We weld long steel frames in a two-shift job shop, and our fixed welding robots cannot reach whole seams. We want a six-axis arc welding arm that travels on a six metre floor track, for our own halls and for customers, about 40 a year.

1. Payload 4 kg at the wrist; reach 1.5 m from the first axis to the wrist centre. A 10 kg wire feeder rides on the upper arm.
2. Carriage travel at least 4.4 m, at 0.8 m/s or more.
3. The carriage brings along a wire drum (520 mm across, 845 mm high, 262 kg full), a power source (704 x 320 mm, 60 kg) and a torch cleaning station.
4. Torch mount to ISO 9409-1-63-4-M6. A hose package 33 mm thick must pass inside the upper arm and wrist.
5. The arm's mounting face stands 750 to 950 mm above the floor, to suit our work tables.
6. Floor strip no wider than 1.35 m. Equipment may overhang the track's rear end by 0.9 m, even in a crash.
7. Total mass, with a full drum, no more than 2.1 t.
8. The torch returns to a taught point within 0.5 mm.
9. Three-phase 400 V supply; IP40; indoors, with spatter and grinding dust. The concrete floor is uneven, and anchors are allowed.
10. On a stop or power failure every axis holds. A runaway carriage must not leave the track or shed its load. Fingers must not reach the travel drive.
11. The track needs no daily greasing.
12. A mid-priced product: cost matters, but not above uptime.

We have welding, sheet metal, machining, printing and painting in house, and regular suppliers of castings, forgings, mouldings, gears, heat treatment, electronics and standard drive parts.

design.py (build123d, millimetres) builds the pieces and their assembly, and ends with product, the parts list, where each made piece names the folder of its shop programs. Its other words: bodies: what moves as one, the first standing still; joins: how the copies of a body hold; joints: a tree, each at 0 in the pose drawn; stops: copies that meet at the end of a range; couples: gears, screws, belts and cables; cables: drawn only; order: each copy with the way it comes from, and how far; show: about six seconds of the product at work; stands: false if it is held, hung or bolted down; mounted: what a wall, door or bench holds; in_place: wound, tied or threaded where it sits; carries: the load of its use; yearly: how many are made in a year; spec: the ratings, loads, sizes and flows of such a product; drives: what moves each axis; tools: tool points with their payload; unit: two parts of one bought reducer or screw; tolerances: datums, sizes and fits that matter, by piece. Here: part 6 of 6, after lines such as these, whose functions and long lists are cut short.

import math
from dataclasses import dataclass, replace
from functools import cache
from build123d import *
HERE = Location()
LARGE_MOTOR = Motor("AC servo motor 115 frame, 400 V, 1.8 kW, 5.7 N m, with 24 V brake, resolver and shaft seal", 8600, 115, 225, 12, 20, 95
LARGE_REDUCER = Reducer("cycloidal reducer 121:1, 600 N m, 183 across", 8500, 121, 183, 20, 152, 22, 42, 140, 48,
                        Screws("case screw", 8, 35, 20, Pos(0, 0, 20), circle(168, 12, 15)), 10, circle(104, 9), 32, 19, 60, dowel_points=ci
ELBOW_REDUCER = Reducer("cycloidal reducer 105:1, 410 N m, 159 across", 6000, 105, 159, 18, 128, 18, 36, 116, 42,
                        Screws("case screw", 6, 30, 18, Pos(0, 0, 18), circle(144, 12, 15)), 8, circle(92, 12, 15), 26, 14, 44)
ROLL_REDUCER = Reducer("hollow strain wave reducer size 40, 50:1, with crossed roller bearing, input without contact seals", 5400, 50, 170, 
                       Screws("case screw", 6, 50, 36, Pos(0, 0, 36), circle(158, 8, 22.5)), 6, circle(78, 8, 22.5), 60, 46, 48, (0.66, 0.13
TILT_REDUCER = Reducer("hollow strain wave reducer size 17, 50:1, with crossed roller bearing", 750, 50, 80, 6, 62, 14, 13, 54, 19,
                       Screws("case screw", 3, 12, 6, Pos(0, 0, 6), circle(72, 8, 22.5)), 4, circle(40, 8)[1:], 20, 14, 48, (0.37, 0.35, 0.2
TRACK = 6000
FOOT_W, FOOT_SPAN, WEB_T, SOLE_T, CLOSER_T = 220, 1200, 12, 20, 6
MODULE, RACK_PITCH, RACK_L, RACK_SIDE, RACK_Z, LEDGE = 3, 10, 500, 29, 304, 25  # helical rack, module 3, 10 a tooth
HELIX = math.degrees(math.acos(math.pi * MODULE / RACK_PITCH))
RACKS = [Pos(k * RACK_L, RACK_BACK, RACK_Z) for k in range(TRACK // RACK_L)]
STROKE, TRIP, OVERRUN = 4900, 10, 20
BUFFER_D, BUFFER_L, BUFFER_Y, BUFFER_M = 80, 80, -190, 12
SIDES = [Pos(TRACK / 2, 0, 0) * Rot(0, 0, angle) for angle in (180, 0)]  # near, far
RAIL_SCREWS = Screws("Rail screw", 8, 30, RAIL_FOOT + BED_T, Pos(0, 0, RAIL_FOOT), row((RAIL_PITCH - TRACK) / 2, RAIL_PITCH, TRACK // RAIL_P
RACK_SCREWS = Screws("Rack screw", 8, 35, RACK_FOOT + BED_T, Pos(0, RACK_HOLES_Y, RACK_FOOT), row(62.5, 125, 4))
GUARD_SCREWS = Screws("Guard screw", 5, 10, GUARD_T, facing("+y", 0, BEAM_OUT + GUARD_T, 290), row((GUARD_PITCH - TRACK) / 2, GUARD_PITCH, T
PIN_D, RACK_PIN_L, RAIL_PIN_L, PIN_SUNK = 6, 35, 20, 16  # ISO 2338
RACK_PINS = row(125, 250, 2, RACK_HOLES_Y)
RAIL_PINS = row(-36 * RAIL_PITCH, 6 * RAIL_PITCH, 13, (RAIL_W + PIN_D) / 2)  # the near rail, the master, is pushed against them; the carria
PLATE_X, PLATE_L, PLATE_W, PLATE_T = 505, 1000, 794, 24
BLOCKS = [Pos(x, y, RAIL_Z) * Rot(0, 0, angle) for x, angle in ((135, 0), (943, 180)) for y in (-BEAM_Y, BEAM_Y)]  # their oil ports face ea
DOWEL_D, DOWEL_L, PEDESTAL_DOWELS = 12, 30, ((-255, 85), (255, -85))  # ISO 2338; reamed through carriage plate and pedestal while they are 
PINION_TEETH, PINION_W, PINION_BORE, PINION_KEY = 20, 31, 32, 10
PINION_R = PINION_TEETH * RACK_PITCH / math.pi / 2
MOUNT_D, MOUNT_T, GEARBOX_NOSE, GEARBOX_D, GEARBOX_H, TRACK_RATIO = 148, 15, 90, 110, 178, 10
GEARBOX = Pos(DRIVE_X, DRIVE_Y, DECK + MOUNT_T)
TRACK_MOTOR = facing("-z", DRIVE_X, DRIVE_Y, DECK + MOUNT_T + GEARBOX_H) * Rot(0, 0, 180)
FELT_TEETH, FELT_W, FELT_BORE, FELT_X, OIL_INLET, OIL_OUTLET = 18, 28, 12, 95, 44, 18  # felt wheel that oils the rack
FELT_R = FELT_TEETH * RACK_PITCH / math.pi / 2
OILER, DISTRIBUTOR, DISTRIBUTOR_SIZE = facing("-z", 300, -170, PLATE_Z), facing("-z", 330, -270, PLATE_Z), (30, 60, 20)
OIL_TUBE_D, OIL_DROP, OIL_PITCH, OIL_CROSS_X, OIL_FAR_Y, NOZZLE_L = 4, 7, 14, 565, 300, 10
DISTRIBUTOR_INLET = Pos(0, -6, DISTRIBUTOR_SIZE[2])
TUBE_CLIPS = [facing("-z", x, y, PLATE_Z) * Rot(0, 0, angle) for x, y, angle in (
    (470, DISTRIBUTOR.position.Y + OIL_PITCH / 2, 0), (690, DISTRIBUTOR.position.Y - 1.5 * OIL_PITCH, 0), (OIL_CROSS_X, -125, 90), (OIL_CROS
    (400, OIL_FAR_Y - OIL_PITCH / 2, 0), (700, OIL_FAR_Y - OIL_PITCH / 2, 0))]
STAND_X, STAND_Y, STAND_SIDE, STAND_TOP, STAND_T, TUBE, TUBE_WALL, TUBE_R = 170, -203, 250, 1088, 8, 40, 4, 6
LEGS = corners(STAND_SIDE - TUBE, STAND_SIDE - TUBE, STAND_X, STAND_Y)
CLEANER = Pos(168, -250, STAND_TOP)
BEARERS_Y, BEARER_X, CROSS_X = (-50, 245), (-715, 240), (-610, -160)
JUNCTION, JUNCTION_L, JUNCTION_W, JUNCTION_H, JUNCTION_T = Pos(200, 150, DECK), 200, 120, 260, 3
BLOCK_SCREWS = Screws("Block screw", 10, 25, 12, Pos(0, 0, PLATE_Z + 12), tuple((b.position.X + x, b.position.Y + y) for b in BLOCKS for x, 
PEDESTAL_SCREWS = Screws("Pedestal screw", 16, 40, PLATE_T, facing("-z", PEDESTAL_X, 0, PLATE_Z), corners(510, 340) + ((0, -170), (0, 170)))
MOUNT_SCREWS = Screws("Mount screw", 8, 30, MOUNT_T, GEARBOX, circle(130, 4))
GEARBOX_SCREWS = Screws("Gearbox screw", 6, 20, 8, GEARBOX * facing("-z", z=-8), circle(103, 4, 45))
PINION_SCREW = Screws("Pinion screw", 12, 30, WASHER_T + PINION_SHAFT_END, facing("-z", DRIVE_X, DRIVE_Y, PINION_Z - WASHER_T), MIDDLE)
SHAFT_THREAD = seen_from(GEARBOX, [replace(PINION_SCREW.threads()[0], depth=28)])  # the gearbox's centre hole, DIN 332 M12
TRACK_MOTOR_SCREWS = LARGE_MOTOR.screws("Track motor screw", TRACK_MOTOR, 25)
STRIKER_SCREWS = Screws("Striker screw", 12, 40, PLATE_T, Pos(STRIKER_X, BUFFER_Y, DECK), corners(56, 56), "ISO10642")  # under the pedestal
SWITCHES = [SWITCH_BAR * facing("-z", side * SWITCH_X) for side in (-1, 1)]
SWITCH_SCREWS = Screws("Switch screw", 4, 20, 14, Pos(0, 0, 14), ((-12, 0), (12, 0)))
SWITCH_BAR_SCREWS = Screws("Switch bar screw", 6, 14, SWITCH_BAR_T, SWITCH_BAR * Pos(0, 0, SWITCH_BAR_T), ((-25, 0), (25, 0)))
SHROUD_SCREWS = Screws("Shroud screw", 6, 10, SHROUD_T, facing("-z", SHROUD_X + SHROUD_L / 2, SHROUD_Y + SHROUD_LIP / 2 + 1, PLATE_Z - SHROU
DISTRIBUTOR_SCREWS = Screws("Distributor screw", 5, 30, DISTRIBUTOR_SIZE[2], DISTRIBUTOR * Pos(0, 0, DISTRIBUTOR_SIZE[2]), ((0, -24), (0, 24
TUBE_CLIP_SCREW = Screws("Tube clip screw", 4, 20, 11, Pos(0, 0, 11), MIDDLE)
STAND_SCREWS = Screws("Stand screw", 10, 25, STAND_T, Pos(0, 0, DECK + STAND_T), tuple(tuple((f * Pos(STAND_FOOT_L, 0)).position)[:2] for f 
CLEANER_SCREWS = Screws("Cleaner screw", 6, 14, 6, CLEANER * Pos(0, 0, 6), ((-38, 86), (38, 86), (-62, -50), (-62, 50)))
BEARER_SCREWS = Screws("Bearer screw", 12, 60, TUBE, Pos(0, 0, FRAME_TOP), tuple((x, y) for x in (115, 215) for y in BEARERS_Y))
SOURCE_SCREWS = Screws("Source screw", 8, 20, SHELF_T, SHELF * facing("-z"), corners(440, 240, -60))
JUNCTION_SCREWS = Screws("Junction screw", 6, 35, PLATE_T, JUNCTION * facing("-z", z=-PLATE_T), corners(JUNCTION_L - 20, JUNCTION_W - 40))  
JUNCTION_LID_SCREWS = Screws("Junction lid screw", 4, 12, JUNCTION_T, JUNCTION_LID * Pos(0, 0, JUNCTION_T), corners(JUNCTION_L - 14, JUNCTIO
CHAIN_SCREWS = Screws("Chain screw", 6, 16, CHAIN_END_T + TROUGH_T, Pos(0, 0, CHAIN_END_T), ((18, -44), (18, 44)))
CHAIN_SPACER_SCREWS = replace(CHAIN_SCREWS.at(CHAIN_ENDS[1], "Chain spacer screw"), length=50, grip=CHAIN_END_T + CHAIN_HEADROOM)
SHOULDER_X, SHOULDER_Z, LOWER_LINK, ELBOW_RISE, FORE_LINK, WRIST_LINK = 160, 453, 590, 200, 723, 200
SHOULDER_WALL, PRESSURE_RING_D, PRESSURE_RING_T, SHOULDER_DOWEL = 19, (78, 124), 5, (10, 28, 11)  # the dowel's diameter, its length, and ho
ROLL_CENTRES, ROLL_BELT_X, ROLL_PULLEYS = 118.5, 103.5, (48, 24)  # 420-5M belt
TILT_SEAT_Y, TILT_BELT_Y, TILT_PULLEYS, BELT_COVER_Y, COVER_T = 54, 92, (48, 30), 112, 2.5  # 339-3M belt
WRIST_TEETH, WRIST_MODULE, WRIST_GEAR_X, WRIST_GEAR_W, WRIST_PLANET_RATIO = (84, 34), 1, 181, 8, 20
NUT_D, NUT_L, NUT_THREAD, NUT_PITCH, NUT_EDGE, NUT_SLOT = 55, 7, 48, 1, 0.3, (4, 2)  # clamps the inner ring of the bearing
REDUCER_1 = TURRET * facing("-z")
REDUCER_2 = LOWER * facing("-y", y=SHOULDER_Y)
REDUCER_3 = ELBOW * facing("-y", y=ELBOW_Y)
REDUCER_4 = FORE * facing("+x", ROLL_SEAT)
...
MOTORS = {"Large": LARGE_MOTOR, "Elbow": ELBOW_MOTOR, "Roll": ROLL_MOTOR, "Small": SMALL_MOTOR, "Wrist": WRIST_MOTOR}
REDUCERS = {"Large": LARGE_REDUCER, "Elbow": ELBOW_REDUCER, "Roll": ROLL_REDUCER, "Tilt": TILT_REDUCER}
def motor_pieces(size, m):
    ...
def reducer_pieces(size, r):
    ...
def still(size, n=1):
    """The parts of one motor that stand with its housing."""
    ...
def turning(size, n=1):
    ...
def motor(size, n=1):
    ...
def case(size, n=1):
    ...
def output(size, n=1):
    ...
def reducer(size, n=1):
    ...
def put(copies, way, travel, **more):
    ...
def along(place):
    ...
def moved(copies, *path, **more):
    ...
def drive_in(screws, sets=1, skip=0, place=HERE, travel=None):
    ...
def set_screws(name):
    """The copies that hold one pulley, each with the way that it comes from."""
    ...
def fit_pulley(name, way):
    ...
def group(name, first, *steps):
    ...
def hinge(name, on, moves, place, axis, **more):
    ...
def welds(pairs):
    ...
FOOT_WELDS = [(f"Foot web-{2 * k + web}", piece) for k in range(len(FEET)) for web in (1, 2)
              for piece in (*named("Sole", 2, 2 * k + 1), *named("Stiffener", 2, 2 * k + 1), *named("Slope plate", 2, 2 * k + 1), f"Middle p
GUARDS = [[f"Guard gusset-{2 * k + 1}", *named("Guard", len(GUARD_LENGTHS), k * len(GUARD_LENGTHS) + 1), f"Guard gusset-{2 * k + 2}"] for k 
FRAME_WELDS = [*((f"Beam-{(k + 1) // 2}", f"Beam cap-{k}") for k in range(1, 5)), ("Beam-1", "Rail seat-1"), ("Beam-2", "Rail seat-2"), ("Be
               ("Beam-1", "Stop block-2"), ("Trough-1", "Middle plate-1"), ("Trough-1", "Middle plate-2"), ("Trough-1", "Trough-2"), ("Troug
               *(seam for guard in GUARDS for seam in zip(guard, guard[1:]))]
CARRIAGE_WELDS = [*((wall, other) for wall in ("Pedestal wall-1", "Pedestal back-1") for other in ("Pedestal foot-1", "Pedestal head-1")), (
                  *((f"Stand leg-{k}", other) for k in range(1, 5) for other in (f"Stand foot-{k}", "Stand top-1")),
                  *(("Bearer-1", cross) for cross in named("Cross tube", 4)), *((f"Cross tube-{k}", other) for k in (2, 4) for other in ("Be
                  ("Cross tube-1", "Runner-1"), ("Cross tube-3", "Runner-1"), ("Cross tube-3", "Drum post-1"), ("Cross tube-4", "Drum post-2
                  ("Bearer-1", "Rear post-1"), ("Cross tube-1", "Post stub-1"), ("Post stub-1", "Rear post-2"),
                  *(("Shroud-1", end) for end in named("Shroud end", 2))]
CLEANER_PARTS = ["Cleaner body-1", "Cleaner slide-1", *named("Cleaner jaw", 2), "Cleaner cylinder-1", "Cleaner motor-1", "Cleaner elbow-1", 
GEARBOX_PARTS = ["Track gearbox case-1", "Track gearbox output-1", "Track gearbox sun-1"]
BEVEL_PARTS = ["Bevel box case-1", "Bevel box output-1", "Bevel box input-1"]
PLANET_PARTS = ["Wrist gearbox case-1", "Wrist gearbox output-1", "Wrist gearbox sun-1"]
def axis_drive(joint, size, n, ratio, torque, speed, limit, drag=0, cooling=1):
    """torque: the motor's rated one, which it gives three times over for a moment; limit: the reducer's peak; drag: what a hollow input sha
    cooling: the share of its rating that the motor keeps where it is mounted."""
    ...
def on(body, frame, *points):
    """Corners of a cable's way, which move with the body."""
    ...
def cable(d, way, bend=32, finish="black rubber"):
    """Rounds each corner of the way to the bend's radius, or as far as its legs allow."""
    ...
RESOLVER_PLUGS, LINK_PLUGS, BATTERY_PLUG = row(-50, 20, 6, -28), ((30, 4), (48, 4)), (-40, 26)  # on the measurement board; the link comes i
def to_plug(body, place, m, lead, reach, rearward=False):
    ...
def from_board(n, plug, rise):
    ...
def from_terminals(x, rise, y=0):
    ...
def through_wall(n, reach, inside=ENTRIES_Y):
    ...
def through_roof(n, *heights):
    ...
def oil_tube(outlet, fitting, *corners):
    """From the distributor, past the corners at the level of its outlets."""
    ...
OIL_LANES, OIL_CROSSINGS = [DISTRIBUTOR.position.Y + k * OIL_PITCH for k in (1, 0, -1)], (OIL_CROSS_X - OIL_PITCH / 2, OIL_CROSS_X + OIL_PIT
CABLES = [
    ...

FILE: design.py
    cable(6, from_board(1, LINK_PLUGS[0], 38) + from_terminals(46, 30, 18)[::-1], 20),  # supply and link, from the terminals
    cable(8, from_board(1, LINK_PLUGS[1], ROOF_GLANDS[1][0][1] + JUNCTION_W / 2 - 8 - STANDOFF_H) + through_roof(1, 120) + on("carriage", SIGNAL_SOCKET, (0, 0, 120), (0, 0, 54))),  # and on to the arm
    cable(9, from_terminals(WALL_GLANDS[0][0][0], 0)[:1] + through_wall(0, 60) + to_plug("carriage", TRACK_MOTOR, LARGE_MOTOR, 0, 156)),  # phases and brake of the track's motor
    cable(6, from_board(1, RESOLVER_PLUGS[2], 36) + through_wall(1, 60, -6) + to_plug("carriage", TRACK_MOTOR, LARGE_MOTOR, 1, 156), 20),  # its resolver
    cable(6, from_terminals(WALL_GLANDS[2][0][0], 0)[:1] + through_wall(2, 45) + on("carriage", HERE, *((LEGS[1][0] - 27, LEGS[1][1] + 27, z) for z in (640, STAND_TOP + 20)))
          + on("carriage", CLEANER, (-20, 120, 20), (-20, 78, 20)), 20),
    cable(OIL_TUBE_D, on("carriage", OILER, (0, 0, 92), (0, 0, 114)) + on("carriage", DISTRIBUTOR, (0, -20, 114), (0, -20, 70)) + on("carriage", DISTRIBUTOR * DISTRIBUTOR_INLET, (0, 0, 25), (0, 0, 0)), 15, "clear"),
    oil_tube(0, 2, (OIL_CROSSINGS[0], OIL_LANES[0]), (OIL_CROSSINGS[0], OIL_FAR_Y), (330, OIL_FAR_Y)),
    oil_tube(1, 4, (OIL_CROSSINGS[1], OIL_LANES[1]), (OIL_CROSSINGS[1], OIL_FAR_Y), (750, OIL_FAR_Y)),
    oil_tube(2, 3, (750, OIL_LANES[2])),
    oil_tube(3, 0, (263, OIL_LANES[0]), (263, -135)),
    oil_tube(4, 1, (280, OIL_LANES[2])),
    cable(10, on("carriage", DRAIN_FITTINGS[0], (0, 0, 6), (0, 0, 200)) + on("carriage", DRAIN_FITTINGS[1], (0, 0, 100), (0, 0, 6)), 60, "clear"),  # grease drain of axis 1
]

product = {
    "name": "Arc welding arm on a floor track",
    "yearly": 40,
    "pieces": {
        **{name: {"folder": name.lower().replace(" ", "_"), "material": material, "finish": finish, **({"threads": THREADS[name]} if name in THREADS else {})}
           for (material, finish), names in MADE.items() for name in names},
        **{s.name: {"bought": f"{s.standard} M{s.size}x{s.length}", **({"finish": finish} if finish else {})} for finish, sets in SCREW_SETS.items() for s in sets},
        **{name: piece for size, m in MOTORS.items() for name, piece in motor_pieces(size, m).items()},
        **{name: piece for size, r in REDUCERS.items() for name, piece in reducer_pieces(size, r).items()},
        "Rail": bought("profile rail guide size 30, 6000 long, with two flanged ball blocks", "#0a8cd2 paint", "steel", 26800),
        "Rail bed": bought("steel-filled epoxy resin for levelling, 0.9 kg, poured in place", "#d01010 paint", "resin", 900),
        "Rack bed": bought("steel-filled epoxy resin for levelling, 1.2 kg, poured in place", FRAME_GREY, "resin", 1200),
        "Guide block": bought("profile rail guide size 30, 6000 long, with two flanged ball blocks", "#9aa2b8 paint", "steel", 1000, tapped(BLOCK_CUTS)),
        "Track buffer": bought("cellular polyurethane buffer 80 x 80, 1.5 kJ, M12 stud", "black rubber", "TPU", 400, [male(BUFFER_M, 0, -18)]),
        "Elbow buffer": bought("stop pin with polyurethane sleeve 30 x 36, M12 stud", ORANGE, "steel", 150, [male(BUFFER_M, 0, -18)]),
        "Stop pad": bought("polyurethane buffer plate 60 x 44 x 16, 90 Shore A, on a steel back", ORANGE, "steel", 115),
        "Chain end": bought("end bracket of a steel cable chain 48 high, 120 inside, R 100, self-supporting to 4 m, with strain relief", "zinc steel", "steel", 420),
        "Conduit holder": bought("split flange holder for corrugated conduit 25, with cord grip", "black plastic", "PA6", 22),

        "Turret gland": bought("split flange gland for a 25 hole, IP65, with an insert for two cables of 8 and two of 4", "black plastic", "PA6", 24),
        "Lead seal": bought("slit sealing insert for a 14 hole, for cables of 5 and 4", "black rubber", "rubber NBR", 1),
        "Drain fitting": bought("push-in fitting for 10 mm tube, M10", "nickel", "brass", 16, [male(10, 0, -8)]),
        "Overtravel switch": bought("inductive safety switch 24 V, 15 mm range, normally closed, two channels", "yellow plastic", "PBT-GF30", 60),
        "Track gearbox case": bought(GEARBOX_NAME, "#262626 paint", "steel", 7200, tapped(GEARBOX_CUTS)),
        "Track gearbox output": bought(GEARBOX_NAME, "steel", "steel", 4400, tapped(SHAFT_THREAD)),
        "Track gearbox sun": bought(GEARBOX_NAME, "steel", "steel", 600, tapped(hub_thread(HUB_SCREWS[0], TRACK_MOTOR))),
        "Pinion key": bought("parallel key DIN 6885 B 10 x 8 x 25", "steel", "steel", 16),
        "Felt wheel": bought("felt lubricating pinion, module 3, 18 teeth, helical", "#d8c890 felt", "felt", 30),
        "Felt washer": bought("washer DIN 9021 6.4", "zinc steel", "steel", 3),
        "Oiler": bought("battery-driven lubricator 125 ml, 6 bar, M10 stud", "#d0d0d0 plastic", "PA6", 220, [male(10, 0, -10)]),
        "Oil distributor": bought("piston distributor for oil, five outlets, with push-in fittings for 4 mm tube", "aluminium", "aluminium", 130),
        "Tube clip": bought("twin clip for 4 mm tube", "black plastic", "PA6", 3),
        "Oil fitting": bought("push-in fitting for 4 mm tube, M6 taper", "nickel", "brass", 6, [male(6, 0, -6)]),
        "Earth lug": bought("ring terminal M6 for 4 mm2, toothed", "tin", "copper", 2),
        "Cable clamp": bought("clamp DIN 3015 group 4, with elastomer insert", "black plastic", "PP", 45),
        "Clamp bar": bought("multiple cable clamp for 12 cables, with elastomer insert", "black plastic", "PP", 130),
        **{name: bought(f"grommet for a {hole} mm hole", "black rubber", "rubber NBR", 0.001 * (hole ** 2 - bore ** 2) * (length + 4)) for name, ((hole, bore, length), _) in GROMMETS.items()},
        "Cleaner body": bought(CLEANER_NAME, "#ecd000 paint", "steel", 4600),
        "Cleaner slide": bought(CLEANER_NAME, "aluminium", "aluminium", 2400),
        "Cleaner jaw": bought(CLEANER_NAME, "#101010 paint", "steel", 300),
        "Cleaner cylinder": bought(CLEANER_NAME, "#98a2b0 paint", "aluminium", 500),
        "Cleaner motor": bought(CLEANER_NAME, "#a4a8c4 paint", "steel", 700),
        "Cleaner elbow": bought(CLEANER_NAME, "black plastic", "PA6", 7),
        "Cleaner tube": bought(CLEANER_NAME, "#a4a8c4 plastic", "PA6", 4),
        "Tube plug": bought("ribbed plug for square tube 40 x 4", "#6e6e6e plastic", "LDPE", 8),
        "Wire drum": bought("drum of welding wire, 250 kg, 520 across", "#a4a4a4 paint", "steel", 262000),
        "Power source": bought("MIG/MAG power source 400 V, 500 A, on its water cooler", "#c80000 paint", "steel", 60000, tapped(SOURCE_CUTS)),
        "Junction box": bought(JUNCTION_NAME, LIGHT_GREY, "aluminium", 1700, tapped(JUNCTION_CUTS)),
        "Junction lid": bought(JUNCTION_NAME, LIGHT_GREY, "aluminium", 420),
        "Terminal strip": bought(JUNCTION_NAME, "grey plastic", "PA6", 250),
        "Standoff": bought("hexagon spacer M3 x 10, male and female", "brass", "brass", 2, [male(3, 0, -5), {**male(3, STANDOFF_H, STANDOFF_H - 7), "male": False}]),
        **{name: {"bought": f"ISO2338 {d}x{length}"} for name, d, length in (
            ("Base dowel", DOWEL_D, DOWEL_L), ("Pedestal dowel", DOWEL_D, DOWEL_L), ("Rail pin", PIN_D, RAIL_PIN_L), ("Rack pin", PIN_D, RACK_PIN_L), ("Shoulder dowel", *SHOULDER_DOWEL[:2]))},
        "Power socket": bought(POWER_NAME, "grey paint", "aluminium", 240),
        "Power plug": bought(POWER_NAME, "grey paint", "aluminium", 340),
        "Signal socket": bought("round signal connector M23, 12 pins, keyed, with cord grip", "nickel", "zinc", 60),
        "Signal plug": bought("round signal connector M23, 12 pins, keyed, with cord grip", "nickel", "zinc", 90),
        "Upper socket": bought(UPPER_NAME, "nickel", "zinc", 60),
        "Upper plug": bought(UPPER_NAME, "nickel", "zinc", 120),
        "Guide insert": {"bought": f"INSERT M{HOSE_GUIDE_SCREWS.size}x{INSERT_L}"},
        "Brake release button": bought("changeover push button 24 V 5 A, M12, with guard collar", "nickel", "zinc", 15, [male(BUTTON_D, 0, -8, 0.75)]),
        "Button nut": bought("panel nut M12 x 0.75", "nickel", "brass", 2, [{**male(BUTTON_D, 0, -3, 0.75), "male": False}]),
        "Backup battery": bought("primary battery pack 7.2 V, 2.4 Ah, with fuse and lead", "blue plastic", "PVC", 45),
        "Grease plug": bought("screw plug M10 with sealing ring", ORANGE, "steel", 7, [male(10, 0, -8)]),
        "Roll seal": bought("shaft seal 110 x 125 x 8", "black rubber", "rubber NBR", 35),
        "Flange seal": bought("shaft seal 80 x 88 x 4", "black rubber", "rubber NBR", 6),
        "Flange bearing outer": bought("crossed roller bearing 50 x 66 x 8, sealed", "steel", "steel", 45),
        "Flange bearing inner": bought("crossed roller bearing 50 x 66 x 8, sealed", "steel", "steel", 35),
        **{name: bought(f"timing pulley HTD {p.belt.pitch}M, {p.teeth} teeth, {'keyed ' * p.keyed}bore {p.bore}", "aluminium", "aluminium", grams, tapped(p.cuts()))
           for (name, p), grams in zip(PULLEYS.items(), (66, 52, 34, 15))},
        "Pulley screw": {"bought": "ISO4026 M4x4"},
        "Roll belt": bought("timing belt HTD 420-5M-15", "black rubber", "rubber CR", 25),
        "Tilt belt": bought("timing belt HTD 339-3M-8", "black rubber", "rubber CR", 8),
        "Bevel box case": bought(BEVEL_NAME, "aluminium", "aluminium", 140, tapped(BEVEL_CUTS)),
        "Bevel box output": bought(BEVEL_NAME, "steel", "steel", 30),
        "Bevel box input": bought(BEVEL_NAME, "steel", "steel", 35, tapped(hub_thread(HUB_SCREWS[1], MOTOR_5))),
        "Wrist gearbox case": bought(PLANET_NAME, "blackened steel", "steel", 330, tapped(PLANET_CUTS)),
        "Wrist gearbox output": bought(PLANET_NAME, "steel", "steel", 150),
        "Wrist gearbox sun": bought(PLANET_NAME, "steel", "steel", 25, tapped(hub_thread(HUB_SCREWS[2], MOTOR_6))),
    },
    "bodies": {
        "track": ["Beam-1"],
        "carriage": [*named("Guide block", 4), "Carriage plate-1", "Striker-1", "Switch bar-1", *named("Overtravel switch", 2), *heads(SWITCH_SCREWS, 2), "Pedestal foot-1", "Pedestal wall-1", "Pedestal back-1", "Pedestal head-1",
                     "Gearbox mount-1", "Track gearbox case-1", *still("Large"), "Felt pin-1", "Felt washer-1", "Oiler-1", *named("Stand foot", 4), *named("Stand leg", 4), "Stand top-1", *CLEANER_PARTS,
                     *named("Oil fitting", len(OIL_FITTINGS)), "Oil distributor-1", *heads(DISTRIBUTOR_SCREWS), *named("Tube clip", len(TUBE_CLIPS)), *heads(TUBE_CLIP_SCREW, len(TUBE_CLIPS)),
                     "Shroud-1", *named("Shroud end", 2), "Shroud grommet-1", *named("Earth lug", 2, 2), *heads(EARTH_SCREW, 2, 1), "Clamp bar-1", *heads(CLAMP_BAR_SCREWS), "Cable clamp-1", *heads(CABLE_CLAMP_SCREWS),
                     *named("Bearer", 2), *named("Cross tube", 4), "Runner-1", *named("Drum post", 2), "Post stub-1", *named("Rear post", 2), "Shelf-1", *named("Tube plug", 2), "Wire drum-1", "Power source-1", "Junction box-1", "Junction lid-1",
                     "Terminal strip-1", *named("Standoff", 8), *named("Measurement board", 2), *heads(BOARD_SCREWS, 2), "Chain spacer-1", "Chain end-2", *heads(CHAIN_SPACER_SCREWS), *named("Base dowel", 2), "Base-1",
                     "Base lid-1", "Connector plate-1", "Power socket-1", "Power plug-1", "Signal socket-1", "Signal plug-1", "Grease plug-1", *named("Drain fitting", 2), *named("Pedestal dowel", 2), *output("Large"),
                     *named("Brake release button", len(BUTTON_PLACES)), *named("Button nut", len(BUTTON_PLACES)), *named("Backup battery", 2), *heads(BATTERY_SCREWS, 2),
                     *(name for s in (BLOCK_SCREWS, STRIKER_SCREWS, PEDESTAL_SCREWS, MOUNT_SCREWS, GEARBOX_SCREWS, TRACK_MOTOR_SCREWS, FELT_SCREW, STAND_SCREWS, CLEANER_SCREWS, BEARER_SCREWS, SOURCE_SCREWS,
                                      SWITCH_BAR_SCREWS, SHROUD_SCREWS, JUNCTION_SCREWS, JUNCTION_LID_SCREWS, BASE_SCREWS, LID_SCREWS, PORT_SCREWS, POWER_SCREWS, SOCKET_SCREWS, OUTPUT_SCREWS[0]) for name in heads(s))],
        "pinion": ["Track gearbox output-1", "Pinion spacer-1", "Pinion key-1", "Pinion-1", "End washer-1", "Pinion screw-1"],
        "track rotor": [*turning("Large"), "Track gearbox sun-1", "Track hub screw-1"],
        "felt wheel": ["Felt wheel-1"],
        "turret": ["Turret-1", "Stop pin-1", "Turret gland-1", *heads(HOLDER_SCREWS, 1, 4), *named("Stop pad", 2), *heads(PAD_SCREWS, 2), *named("Grease plug", 2, 4), "Conduit holder-1", *heads(HOLDER_SCREWS),
                   *case("Large"), *case("Large", 2), *still("Large", 2), *still("Large", 3), *(name for s in (*CASE_SCREWS[:2], *MOTOR_SCREWS[:2]) for name in heads(s))],
        "rotor 1": [*turning("Large", 2), "Large reducer input-1", "Input 1 screw-1"],
        "rotor 2": [*turning("Large", 3), "Large reducer input-2", "Input 2 screw-1"],
        "lower arm": ["Lower arm-1", "Pressure ring-1", "Shoulder dowel-1", "Arm cover-1", "Arm grommet-1", "Earth lug-4", *named("Conduit holder", 2, 2), *heads(HOLDER_SCREWS, 2, 1), *named("Grease plug", 2, 2),
                      *output("Large", 2), *output("Elbow"), *(name for s in (ARM_COVER_SCREWS, ARM_EARTH_SCREW, *OUTPUT_SCREWS[1:3]) for name in heads(s))],
        "elbow": ["Elbow housing-1", *named("Elbow buffer", 2), "Elbow cover-1", "Roll cover-1", "Hose guide-1", "Nose-1", "Roll seal-1", "Roll belt-1", *case("Elbow"), *case("Roll"), *still("Elbow"), *still("Roll"),
                  "Motor plate-1", "Hatch cover-1", *named("Guide insert", 2), "Lead seal-1", "Upper socket-1", "Upper plug-1", "Grease plug-6", "Conduit holder-4", *heads(HOLDER_SCREWS, 1, 3),
                  *(name for s in (ELBOW_COVER_SCREWS, ROLL_COVER_SCREWS, ROLL_EAR_SCREW, MOTOR_PLATE_SCREWS, HOSE_GUIDE_SCREWS, HATCH_SCREWS, UPPER_SOCKET_SCREWS, *CASE_SCREWS[2:4], *MOTOR_SCREWS[2:4]) for name in heads(s))],
        "rotor 3": [*turning("Elbow"), "Elbow reducer input-1", "Input 3 screw-1"],
        "roll input": ["Roll reducer input-1", "Roll pulley-1", *set_screws("Roll pulley")],
        "rotor 4": [*turning("Roll"), "Roll motor pulley-1", *set_screws("Roll motor pulley")],
        "forearm": ["Roll tube-1", "Forearm-1", "Side cover-1", "Belt cover-1", "Bevel box case-1", "Tilt belt-1", *named("Forearm grommet", 2), *output("Roll"), *case("Tilt"), *still("Small"),
                    *(name for s in (COLLAR_SCREWS, SIDE_COVER_SCREWS, BELT_COVER_SCREWS, BEVEL_SCREWS, OUTPUT_SCREWS[3], CASE_SCREWS[4], MOTOR_SCREWS[4]) for name in heads(s))],
        "tilt input": ["Tilt reducer input-1", "Tilt pulley-1", *set_screws("Tilt pulley")],
        "bevel output": ["Bevel box output-1", "Bevel pulley-1", *set_screws("Bevel pulley")],
        "rotor 5": [*turning("Small"), "Bevel box input-1", "Bevel hub screw-1"],
        "wrist": ["Wrist body-1", "Wrist cover-1", "Motor hood-1", "Flange bearing outer-1", "Clamp ring-1", "Gear cover-1", "Flange seal-1", "Lead tube-1", "Wrist gearbox case-1", *output("Tilt"), *still("Wrist"),
                  *(name for s in (WRIST_COVER_SCREWS, HOOD_SCREWS, CLAMP_SCREWS, GEAR_COVER_SCREWS, PLANET_SCREWS, OUTPUT_SCREWS[4], MOTOR_SCREWS[5]) for name in heads(s))],
        "flange": ["Tool flange-1", "Flange bearing inner-1", "Flange nut-1"],
        "wrist pinion": ["Wrist gearbox output-1", "Wrist pinion-1"],
        "rotor 6": [*turning("Wrist"), "Wrist gearbox sun-1", "Wrist hub screw-1"],
    },
    "joins": [
        *welds(FOOT_WELDS + FRAME_WELDS + CARRIAGE_WELDS),
        *([a, b, "press"] for a, b in (
            ("Tube plug-1", "Cross tube-1"), ("Tube plug-2", "Cross tube-3"), ("Base dowel-1", "Pedestal head-1"), ("Base dowel-2", "Pedestal head-1"),
            ("Shoulder dowel-1", "Large reducer output-2"), ("Roll seal-1", "Nose-1"), ("Flange bearing inner-1", "Tool flange-1"), ("Wrist pinion-1", "Wrist gearbox output-1"),
            ("Shroud grommet-1", "Shroud-1"), ("Arm grommet-1", "Arm cover-1"),
            ("Lead seal-1", "Elbow housing-1"), *((insert, "Hose guide-1") for insert in named("Guide insert", 2)),
            ("Forearm grommet-1", "Roll tube-1"), ("Forearm grommet-2", "Forearm-1"), ("Flange seal-1", "Gear cover-1"),
            *((dowel, "Carriage plate-1") for dowel in named("Pedestal dowel", 2)), *((pin, "Rail seat-1") for pin in named("Rail pin", len(RAIL_PINS))),
            *((pin, "Rack seat-1") for pin in named("Rack pin", len(RACKS) * len(RACK_PINS))))),
        ["Rail bed-1", "Rail seat-1", "glue"], ["Rail bed-2", "Rail seat-2", "glue"], ["Rack bed-1", "Rack seat-1", "glue"],
        *(["Wire drum-1", tube_, "rests"] for tube_ in ("Bearer-1", "Runner-1", "Cross tube-1", "Cross tube-3")),
    ],
    "tolerances": {"together": [["Carriage plate", "Pedestal foot"]]},
    "joints": [
        {"name": "track", "type": "slide", "on": "track", "moves": "carriage", "at": list(BLOCKS[0].position), "axis": [1, 0, 0], "range": [0, STROKE]},
        hinge("axis 1", "carriage", "turret", REDUCER_1, "+z", range=[-170, 170]),
        hinge("axis 2", "turret", "lower arm", REDUCER_2, "+y", range=[-90, 150]),  # the controller keeps the arm out of the zone of the cleaner, the drum and the track
        hinge("axis 3", "lower arm", "elbow", REDUCER_3, "+y", range=[-100, 80]),
        hinge("axis 4", "elbow", "forearm", REDUCER_4, "+x", range=[-155, 155]),
        hinge("axis 5", "forearm", "wrist", REDUCER_5, "+y", range=[-135, 135]),
        hinge("axis 6", "wrist", "flange", WRIST_BEARING_PLACE, "+x", range=[-200, 200]),
        hinge("pinion", "carriage", "pinion", GEARBOX, "+z"), hinge("track rotor", "carriage", "track rotor", TRACK_MOTOR, "+z"), hinge("felt wheel", "carriage", "felt wheel", FELT_PIN * Pos(0, 0, FELT_W / 2), "+z"),
        hinge("rotor 1", "turret", "rotor 1", MOTOR_1, "+z"), hinge("rotor 2", "turret", "rotor 2", MOTOR_2, "+y"), hinge("rotor 3", "elbow", "rotor 3", MOTOR_3, "+y"),
        hinge("roll input", "elbow", "roll input", REDUCER_4, "+x"), hinge("rotor 4", "elbow", "rotor 4", MOTOR_4, "+x"),
        hinge("tilt input", "forearm", "tilt input", REDUCER_5, "+y"), hinge("bevel output", "forearm", "bevel output", BEVEL, "+y"), hinge("rotor 5", "forearm", "rotor 5", MOTOR_5, "+x"),
        hinge("wrist pinion", "wrist", "wrist pinion", PLANET, "+x"), hinge("rotor 6", "wrist", "rotor 6", MOTOR_6, "+x"),
    ],
    "stops": [{"joint": "track", "at": -OVERRUN, "between": ["Striker-1", "Track buffer-1"]}, {"joint": "track", "at": STROKE + OVERRUN, "between": ["Striker-1", "Track buffer-2"]}],
    "couples": [  # pinion and felt wheel run on over all lengths of the rack, of which the first is named
        {"follows": "pinion", "drive": "track", "ratio": -math.degrees(1 / PINION_R), "between": ["Pinion-1", "Rack-1"]},
        {"follows": "felt wheel", "drive": "track", "ratio": -math.degrees(1 / FELT_R), "between": ["Felt wheel-1", "Rack-1"]},
        {"follows": "track rotor", "drive": "pinion", "ratio": TRACK_RATIO, "between": ["Track gearbox sun-1", "Track gearbox output-1"], "unit": True},
        {"follows": "rotor 1", "drive": "axis 1", "ratio": -LARGE_REDUCER.ratio, "between": ["Large reducer input-1", "Large reducer output-1"], "unit": True},
        {"follows": "rotor 2", "drive": "axis 2", "ratio": LARGE_REDUCER.ratio, "between": ["Large reducer input-2", "Large reducer output-2"], "unit": True},
        {"follows": "rotor 3", "drive": "axis 3", "ratio": -ELBOW_REDUCER.ratio, "between": ["Elbow reducer input-1", "Elbow reducer output-1"], "unit": True},
        {"follows": "roll input", "drive": "axis 4", "ratio": -ROLL_REDUCER.ratio, "between": ["Roll reducer input-1", "Roll reducer output-1"], "unit": True},
        {"follows": "rotor 4", "drive": "roll input", "between": ["Roll motor pulley-1", "Roll pulley-1"], "belt": "Roll belt-1"},
        {"follows": "tilt input", "drive": "axis 5", "ratio": -TILT_REDUCER.ratio, "between": ["Tilt reducer input-1", "Tilt reducer output-1"], "unit": True},
        {"follows": "bevel output", "drive": "tilt input", "between": ["Bevel pulley-1", "Tilt pulley-1"], "belt": "Tilt belt-1"},
        {"follows": "rotor 5", "drive": "bevel output", "ratio": 1, "between": ["Bevel box input-1", "Bevel box output-1"], "unit": True},
        {"follows": "wrist pinion", "drive": "axis 6", "ratio": -WRIST_TEETH[0] / WRIST_TEETH[1], "between": ["Wrist pinion-1", "Tool flange-1"]},
        {"follows": "rotor 6", "drive": "wrist pinion", "ratio": WRIST_PLANET_RATIO, "between": ["Wrist gearbox sun-1", "Wrist gearbox output-1"], "unit": True},
    ],
    "drives": [
        {"joint": "track", "by": ["Large motor stator-1", "Large motor rotor-1"], "rated": round(5.7 * TRACK_RATIO * 0.92 / PINION_R * 1000), "peak": 4900, "speed": 1000, "brake": True},
        axis_drive("axis 1", "Large", 2, LARGE_REDUCER.ratio, 5.7, 130, 1500),
        axis_drive("axis 2", "Large", 3, LARGE_REDUCER.ratio, 5.7, 140, 1500),
        axis_drive("axis 3", "Elbow", 1, ELBOW_REDUCER.ratio, 2.4, 140, 1000),
        axis_drive("axis 4", "Roll", 1, ROLL_REDUCER.ratio * ROLL_PULLEYS[0] / ROLL_PULLEYS[1], 1.27, 320, 400, drag=0.35, cooling=0.7),  # a bent wrist with 4 kg asks 0.5 N m, or 280 W at full speed
        axis_drive("axis 5", "Small", 1, TILT_REDUCER.ratio * TILT_PULLEYS[0] / TILT_PULLEYS[1], 0.45, 380, 44, drag=0.17),
        axis_drive("axis 6", "Wrist", 1, WRIST_PLANET_RATIO * WRIST_TEETH[0] / WRIST_TEETH[1], 0.21, 460, 20),
    ],
    "tools": [{"on": "Tool flange-1", "at": list((AXIS_6 * Pos(0, 0, WRIST_LINK)).position), "payload_kg": 4}],
    # Supply, from the controller's cabinet through the chain:
    #   3 x 400 V, 16 A, to four servo amplifiers in the cabinet: track and axes 1 and 2, 3.9 A (12 A peak, 1.5 mm2); axis 3, 1.7 A (5 A, 0.75 mm2).
    #   3 x 230 V, 4 A, from the cabinet's transformer to three more: axis 4, 2.1 A (7 A, 0.5 mm2); axes 5 and 6, 1.2 and 0.7 A (4 A, 0.5 mm2).
    #     Each motor's screened power lead carries U, V, W, earth and its brake's pair, from the power socket or, for the track, the terminal strip.
    #     The connector on the elbow has 24 of its 26 pins in use, for motors 5 and 6.
    #     The power socket has 27 of its 40 pins in use: 18 phases, the two brake rails, their return, and the six brakes' feeds.
    #   24 V, 4 A, from the cabinet's brake contactor, through the rest contact of each brake's changeover button, to the seven brakes (0.2 to 0.8 A each).
    #   24 V, 2 A, not switched by the stop circuit and backed by the cabinet's battery, to the buttons' make contacts: a pressed button frees its own brake alone, with the drives off.
    #     Each button has a lead of three cores; the arm's six are in the connector plate, the track's is in the junction box's roof.
    #   24 V, 0.3 A, and the RS-485 link, from the terminal strip to the track's measurement board and on to the arm's; 7.2 V from a battery at each keeps the turn counts.
    #   24 V, 1 A, and air at 6 bar to the torch cleaner.
    #   3 x 400 V, 32 A, to the power source by a cable of its own; its control cable brings the fieldbus (start, set points, arc on) and the two channels that inhibit the arc.
    #   The fuses of all rails are in the cabinet; each board and each battery has one more. Frame, carriage, base and lower arm have earth screws; each other link carries a motor, and is earthed by its lead.
    # Torch, wire feeder, hose package, gas and weld return are the user's and are left off; the hose guide and the flange take a hose of up to 33.
    # Stop circuit: the cabinet's emergency stop, the gate of the cell's fence and the two overtravel switches lie in series, in two channels; they drop the main and the brake contactor, and inhibit the arc.
    "cables": CABLES,
    "order": [
        # the welded frame
        {"put": named("Foot web", 12)[::2]}, put(named("Sole", 12), "+x", 20), put(named("Stiffener", 12), "+x", 20), put(named("Foot web", 12)[1::2], "+x", 20),
        put(named("Middle plate", 6), "+z", 130), put(named("Slope plate", 12), "+z", 130), put(named("Beam", 2), "+z", 100),
        put(["Beam cap-1", "Beam cap-4"], "+x", 20), put(["Beam cap-2", "Beam cap-3"], "-x", 20), put(named("Rail seat", 2), "+z", 20),
        put(named("Stop block", 2), "+y", 20), put("Rack seat-1", "+y", 30), put("Trough-1", "+z", 260), put("Trough-2", "+z", 260), put("Chain pad-1", "-z", 20),
        # guides, rack and stops
        {"put": [*named("Rail bed", 2), "Rack bed-1"], "in_place": "poured"},
        put(named("Rail pin", len(RAIL_PINS)), "+z", 25), put(named("Rail", 2), "+z", 30), drive_in(RAIL_SCREWS, 2), *(put(named("Rack", len(RACKS))[k::2], "+z", 120) for k in (0, 1)), drive_in(RACK_SCREWS, len(RACKS)),
        put(named("Rack pin", len(RACKS) * len(RACK_PINS)), "+z", 50),
        put("Track buffer-1", "+x", 20), put("Track buffer-2", "-x", 20), put("Chain end-1", "+z", 60), drive_in(CHAIN_SCREWS), put("Earth lug-1", "+z", 40), drive_in(EARTH_SCREW, travel=40),

        # the carriage
        group("deck", "Carriage plate-1", put(named("Pedestal dowel", 2), "+z", 20), put("Drain fitting-2", "+z", 10), put("Grease plug-1", "-z", 10),
              put("Chain spacer-1", "-z", 20), put("Chain end-2", "-z", 20), drive_in(CHAIN_SPACER_SCREWS),
              put("Felt pin-1", "-z", 16), put("Oil fitting-1", "+y", 10), put("Oiler-1", "-z", 12), put("Earth lug-2", "-z", 10), drive_in(EARTH_SCREW, 1, 1, EARTHS[1]),
              put("Oil distributor-1", "-z", 10), drive_in(DISTRIBUTOR_SCREWS), put(named("Tube clip", len(TUBE_CLIPS)), "-z", 10), drive_in(TUBE_CLIP_SCREW, len(TUBE_CLIPS), place=TUBE_CLIPS[0]),
              put("Clamp bar-1", "-z", 10), drive_in(CLAMP_BAR_SCREWS)),
        put(named("Guide block", 4), "-x", PLATE_L + 20), put(named("Oil fitting", 2, 2), "+x", 10), put(named("Oil fitting", 2, 4), "-x", 10), put("@deck", "+z", 160), drive_in(BLOCK_SCREWS),
        group("striker", "Striker-1", put("Switch bar-1", "-y", 10), drive_in(SWITCH_BAR_SCREWS), put(named("Overtravel switch", 2), "+y", 20), drive_in(SWITCH_SCREWS, 2, place=SWITCHES[0])),
        moved("@striker", (0, 0, -2), (670, 0, 0), (0, 0, 260)), drive_in(STRIKER_SCREWS),
        put("Felt wheel-1", "-z", 32), put("Felt washer-1", "-z", 10), drive_in(FELT_SCREW),
        group("track drive", GEARBOX_PARTS, put("Gearbox mount-1", "-z", 160), drive_in(GEARBOX_SCREWS), put("Pinion spacer-1", "-z", 60), put("Pinion key-1", "-y", 12), put("Pinion-1", "-z", 34),
              put("End washer-1", "-z", 10), drive_in(PINION_SCREW)),
        moved("@track drive", (0, 0, PINION_W + 1), (0, 0, 125), lead=PINION_TEETH * RACK_PITCH / math.tan(math.radians(HELIX)), at=list(PINION.position)), drive_in(MOUNT_SCREWS, travel=215),
        put(motor("Large"), "+z", 50), drive_in(TRACK_MOTOR_SCREWS), drive_in(HUB_SCREWS[0], travel=52),
        group("shroud", "Shroud-1", put("Shroud end-1", "-x", 10), put("Shroud end-2", "+x", 10), put("Shroud grommet-1", "+y", 10)), moved("@shroud", (0, 55, 0), (0, 0, -50), (0, 75, 0), (-260, 0, 0)), drive_in(SHROUD_SCREWS),
        group("outrigger", named("Bearer", 2), put(named("Cross tube", 4), "+z", 45), put("Runner-1", "+z", 45), put("Post stub-1", "+z", 45),
              put(named("Drum post", 2) + named("Rear post", 2), "+z", 20), put("Shelf-1", "+z", 20)),
        put("@outrigger", "+z", 60), drive_in(BEARER_SCREWS), put(named("Tube plug", 2), "-y", 16),
        group("stand", "Stand top-1", put(named("Stand leg", 4), "-z", 20), put(named("Stand foot", 4), "-z", 20)),
        put("@stand", "+z", 460), moved(heads(STAND_SCREWS)[:2], (0, 0, 120), (-50, 0, 0), (0, 0, 560)), put(heads(STAND_SCREWS)[2:], "+z", 27),
        group("junction box", ["Junction box-1", "Terminal strip-1"], put(named("Standoff", 4, 5), "+y", 115), moved("Measurement board-2", (0, 50, 0), (10, 0, 0), (0, 60, 0)), drive_in(BOARD_SCREWS, 1, 1, BOARDS[1]),
              moved("Backup battery-2", (0, 50, 0), (-12, 0, 0), (0, 65, 0)), drive_in(BATTERY_SCREWS, 1, 1, BATTERIES[1]), put("Brake release button-7", "+z", 26), put("Button nut-7", "-z", 24)),
        put("@junction box", "+z", 60), drive_in(JUNCTION_SCREWS), put("Junction lid-1", "+y", 8), drive_in(JUNCTION_LID_SCREWS),
        # the arm, from the base out
        group("swing", "Turret-1", put("Stop pin-1", "-z", 24), put(["Turret gland-1", "Conduit holder-1"], "+z", 10), drive_in(HOLDER_SCREWS), drive_in(HOLDER_SCREWS, 1, 4),
              put("Grease plug-4", "+z", 12), put("Grease plug-5", "+y", 50),
              *(step for k, pad in enumerate(STOP_PADS) for step in (put(f"Stop pad-{k + 1}", along(pad), 10), drive_in(PAD_SCREWS, 1, k, pad, 28))),
              put(reducer("Large"), "-z", 65), drive_in(CASE_SCREWS[0]), put(motor("Large", 2), "+z", 240), drive_in(MOTOR_SCREWS[0]), drive_in(INPUT_SCREWS[0], travel=85),
              put(reducer("Large", 2), "-y", 65), drive_in(CASE_SCREWS[1]), put(motor("Large", 3), "+y", 90), drive_in(MOTOR_SCREWS[1]), drive_in(INPUT_SCREWS[1], travel=85)),
        group("connectors", "Connector plate-1", put(["Power socket-1", "Signal socket-1"], "-x", 24), drive_in(POWER_SCREWS), drive_in(SOCKET_SCREWS), put(["Power plug-1", "Signal plug-1"], "-x", 16),
              put(named("Brake release button", len(BUTTONS)), "-x", 26), put(named("Button nut", len(BUTTONS)), "+x", 24)),
        group("foot of the arm", "Base-1", put(named("Standoff", 4), "+z", 150), put("Measurement board-1", "+z", 140), drive_in(BOARD_SCREWS), put("Backup battery-1", "+z", 160), drive_in(BATTERY_SCREWS),
              put("Earth lug-3", "+z", 160), drive_in(EARTH_SCREW, 1, 2, travel=160), put("Cable clamp-1", "+z", 160), drive_in(CABLE_CLAMP_SCREWS, travel=160),
              put("@connectors", "-x", 24), drive_in(PORT_SCREWS), put("Base lid-1", "+z", 10), drive_in(LID_SCREWS), put("Drain fitting-1", "-z", 125)),
        group("pedestal", "Pedestal foot-1", put("Pedestal wall-1", "+z", 20), put("Pedestal back-1", "+z", 380), put("Pedestal head-1", "+z", 20), put(named("Base dowel", 2), "+z", 20),
              put("@foot of the arm", "+z", 30), drive_in(BASE_SCREWS, travel=220), put("@swing", "+z", 90), drive_in(OUTPUT_SCREWS[0], travel=560)),
        put("@pedestal", "+z", 40), drive_in(PEDESTAL_SCREWS),
        group("lower link", "Lower arm-1", put("Arm cover-1", "+y", 10), drive_in(ARM_COVER_SCREWS), put("Arm grommet-1", "+y", 10), put("Earth lug-4", "+y", 10), drive_in(ARM_EARTH_SCREW),
              put(named("Conduit holder", 2, 2), "+y", 10), drive_in(HOLDER_SCREWS, 2, 1, HOLDERS[1]), put(named("Grease plug", 2, 2), "-y", 12)),
        put("Shoulder dowel-1", "-y", 14), put("@lower link", "-y", 40), put("Pressure ring-1", "-y", 40), drive_in(OUTPUT_SCREWS[1]),
        group("roll unit", reducer("Roll"), *fit_pulley("Roll pulley", "-x")),
        group("roll drive", motor("Roll"), *fit_pulley("Roll motor pulley", "-x"), put("Motor plate-1", "-x", 34), drive_in(MOTOR_SCREWS[3])),
        group("guide", "Hose guide-1", put(named("Guide insert", 2), "-x", 12)),
        group("elbow unit", "Elbow housing-1", put(named("Elbow buffer", 2), "-y", 20), put("Conduit holder-4", along(HOLDERS[3]), 10), drive_in(HOLDER_SCREWS, 1, 3, HOLDERS[3]),
              put("Grease plug-6", "+y", 100), put("Lead seal-1", "+x", 10), put("Upper socket-1", along(UPPER_SOCKET), 22), drive_in(UPPER_SOCKET_SCREWS),
              put(reducer("Elbow"), "-y", 50), drive_in(CASE_SCREWS[2]), put(motor("Elbow"), "+y", 125), drive_in(MOTOR_SCREWS[2]),
              drive_in(INPUT_SCREWS[2], travel=75), put("@roll unit", "+x", 80), put("Nose-1", "+x", 24), drive_in(CASE_SCREWS[3]), put("@roll drive", "+x", 85), drive_in(MOTOR_PLATE_SCREWS),
              {"put": ["Roll belt-1"], "in_place": "wound"},  # an endless belt: fed through the barrel's hatch, hooked under the motor's pulley and slid on to the large one
              put("Roll seal-1", "+x", 12), put("Roll tube-1", "+x", 30), drive_in(OUTPUT_SCREWS[3]), put("Forearm grommet-1", "+y", 22), put("@guide", "-x", GUIDE_L + 5),
              put("Hatch cover-1", "-x", 12), drive_in(HOSE_GUIDE_SCREWS), drive_in(HATCH_SCREWS), put("Upper plug-1", along(UPPER_SOCKET), 14),
              put("Roll cover-1", "-z", 100), drive_in(ROLL_COVER_SCREWS), drive_in(ROLL_EAR_SCREW), put("Elbow cover-1", "+y", 70), drive_in(ELBOW_COVER_SCREWS)),
        put("@elbow unit", "+y", 40), drive_in(OUTPUT_SCREWS[2]),
        group("tilt drive", BEVEL_PARTS, put(motor("Small"), "-x", 24), drive_in(MOTOR_SCREWS[4]), drive_in(HUB_SCREWS[1], travel=22), *fit_pulley("Bevel pulley", "+y")),
        group("fore link", "Forearm-1", put("Forearm grommet-2", "-x", 22), put("@tilt drive", "+y", 55), drive_in(BEVEL_SCREWS), put(reducer("Tilt"), "-y", 66), drive_in(CASE_SCREWS[4]), *fit_pulley("Tilt pulley", "+y"),
              {"put": ["Tilt belt-1"], "in_place": "wound"}),  # an endless belt, laid over the pulleys while the bevel box is slid in
        put("@fore link", "+x", 20), drive_in(COLLAR_SCREWS), put("Belt cover-1", "+y", 32), drive_in(BELT_COVER_SCREWS), put("Side cover-1", "+y", 70), drive_in(SIDE_COVER_SCREWS),
        group("wrist unit", "Wrist body-1", put(PLANET_PARTS, "-x", 34), drive_in(PLANET_SCREWS, travel=24), put("Wrist pinion-1", "+x", 14),
              put(["Flange bearing outer-1", "Flange bearing inner-1"], "+x", 28), put("Clamp ring-1", "+x", 20), drive_in(CLAMP_SCREWS), put("Tool flange-1", "+x", 36),
              moved("Flange nut-1", (-NUT_L - 1.5, 0, 0), (0, -10.3, 0), (0, 0, 90)), put("Gear cover-1", "+x", 12), drive_in(GEAR_COVER_SCREWS), put("Flange seal-1", "+x", 12)),
        put("Lead tube-1", "-y", 75), put("@wrist unit", "-y", 50), drive_in(OUTPUT_SCREWS[4]), put(motor("Wrist"), "-x", 30), drive_in(MOTOR_SCREWS[5], travel=135), drive_in(HUB_SCREWS[2], travel=24),
        moved("Wrist cover-1", (0, 60, 0), (3, 0, 0), (0, 30, 0)), drive_in(WRIST_COVER_SCREWS), put("Motor hood-1", "-x", 175), drive_in(HOOD_SCREWS),
        # welding equipment and guards
        put(CLEANER_PARTS, "+z", 20), drive_in(CLEANER_SCREWS), put("Power source-1", "+z", 40), drive_in(SOURCE_SCREWS), put("Wire drum-1", "+z", 230),
        group("near guard", GUARDS[0][0], *(put(piece, "-x", 10) for piece in GUARDS[0][1:])), put("@near guard", "-y", 80), drive_in(GUARD_SCREWS, place=SIDES[0]),
        group("far guard", GUARDS[1][0], *(put(piece, "+x", 10) for piece in GUARDS[1][1:])), put("@far guard", "+y", 80), drive_in(GUARD_SCREWS, 1, 1),
    ],
    "show": [{"move": {"track": 400, "axis 1": -80, "axis 2": 25, "axis 3": 5, "axis 4": 30, "axis 5": 60, "axis 6": 90}, "seconds": 1.6},
             {"move": {"track": 2500, "axis 1": -95, "axis 2": 35, "axis 3": -10, "axis 4": -30, "axis 5": 65, "axis 6": -120}, "seconds": 3, "steady": True},
             {"move": {"track": 1400, "axis 1": 0, "axis 2": 0, "axis 3": 0, "axis 4": 0, "axis 5": 0, "axis 6": 0}, "seconds": 1.6}],
    "stands": False,
    "mounted": named("Sole", 12),  # by the site's anchors and levelling screws, which are left off
    "carries": [{"on": ["Tool flange-1"], "newtons": 40}, {"on": ["Elbow housing-1"], "newtons": 100}],
    "spec": {"grams": 1850000, "size": [TRACK - BEARER_X[0], FOOT_SPAN, None], "volts": 400, "ip": 40,
             "flows": [{"of": "oil", "bar": 2, "in": list((FELT_PIN * OIL_FITTING * Pos(0, 0, 8)).position), "out": list((FELT_PIN * Pos(0, FELT_BORE / 2 - 1, OIL_OUTLET)).position), "bore": 2}]},
}
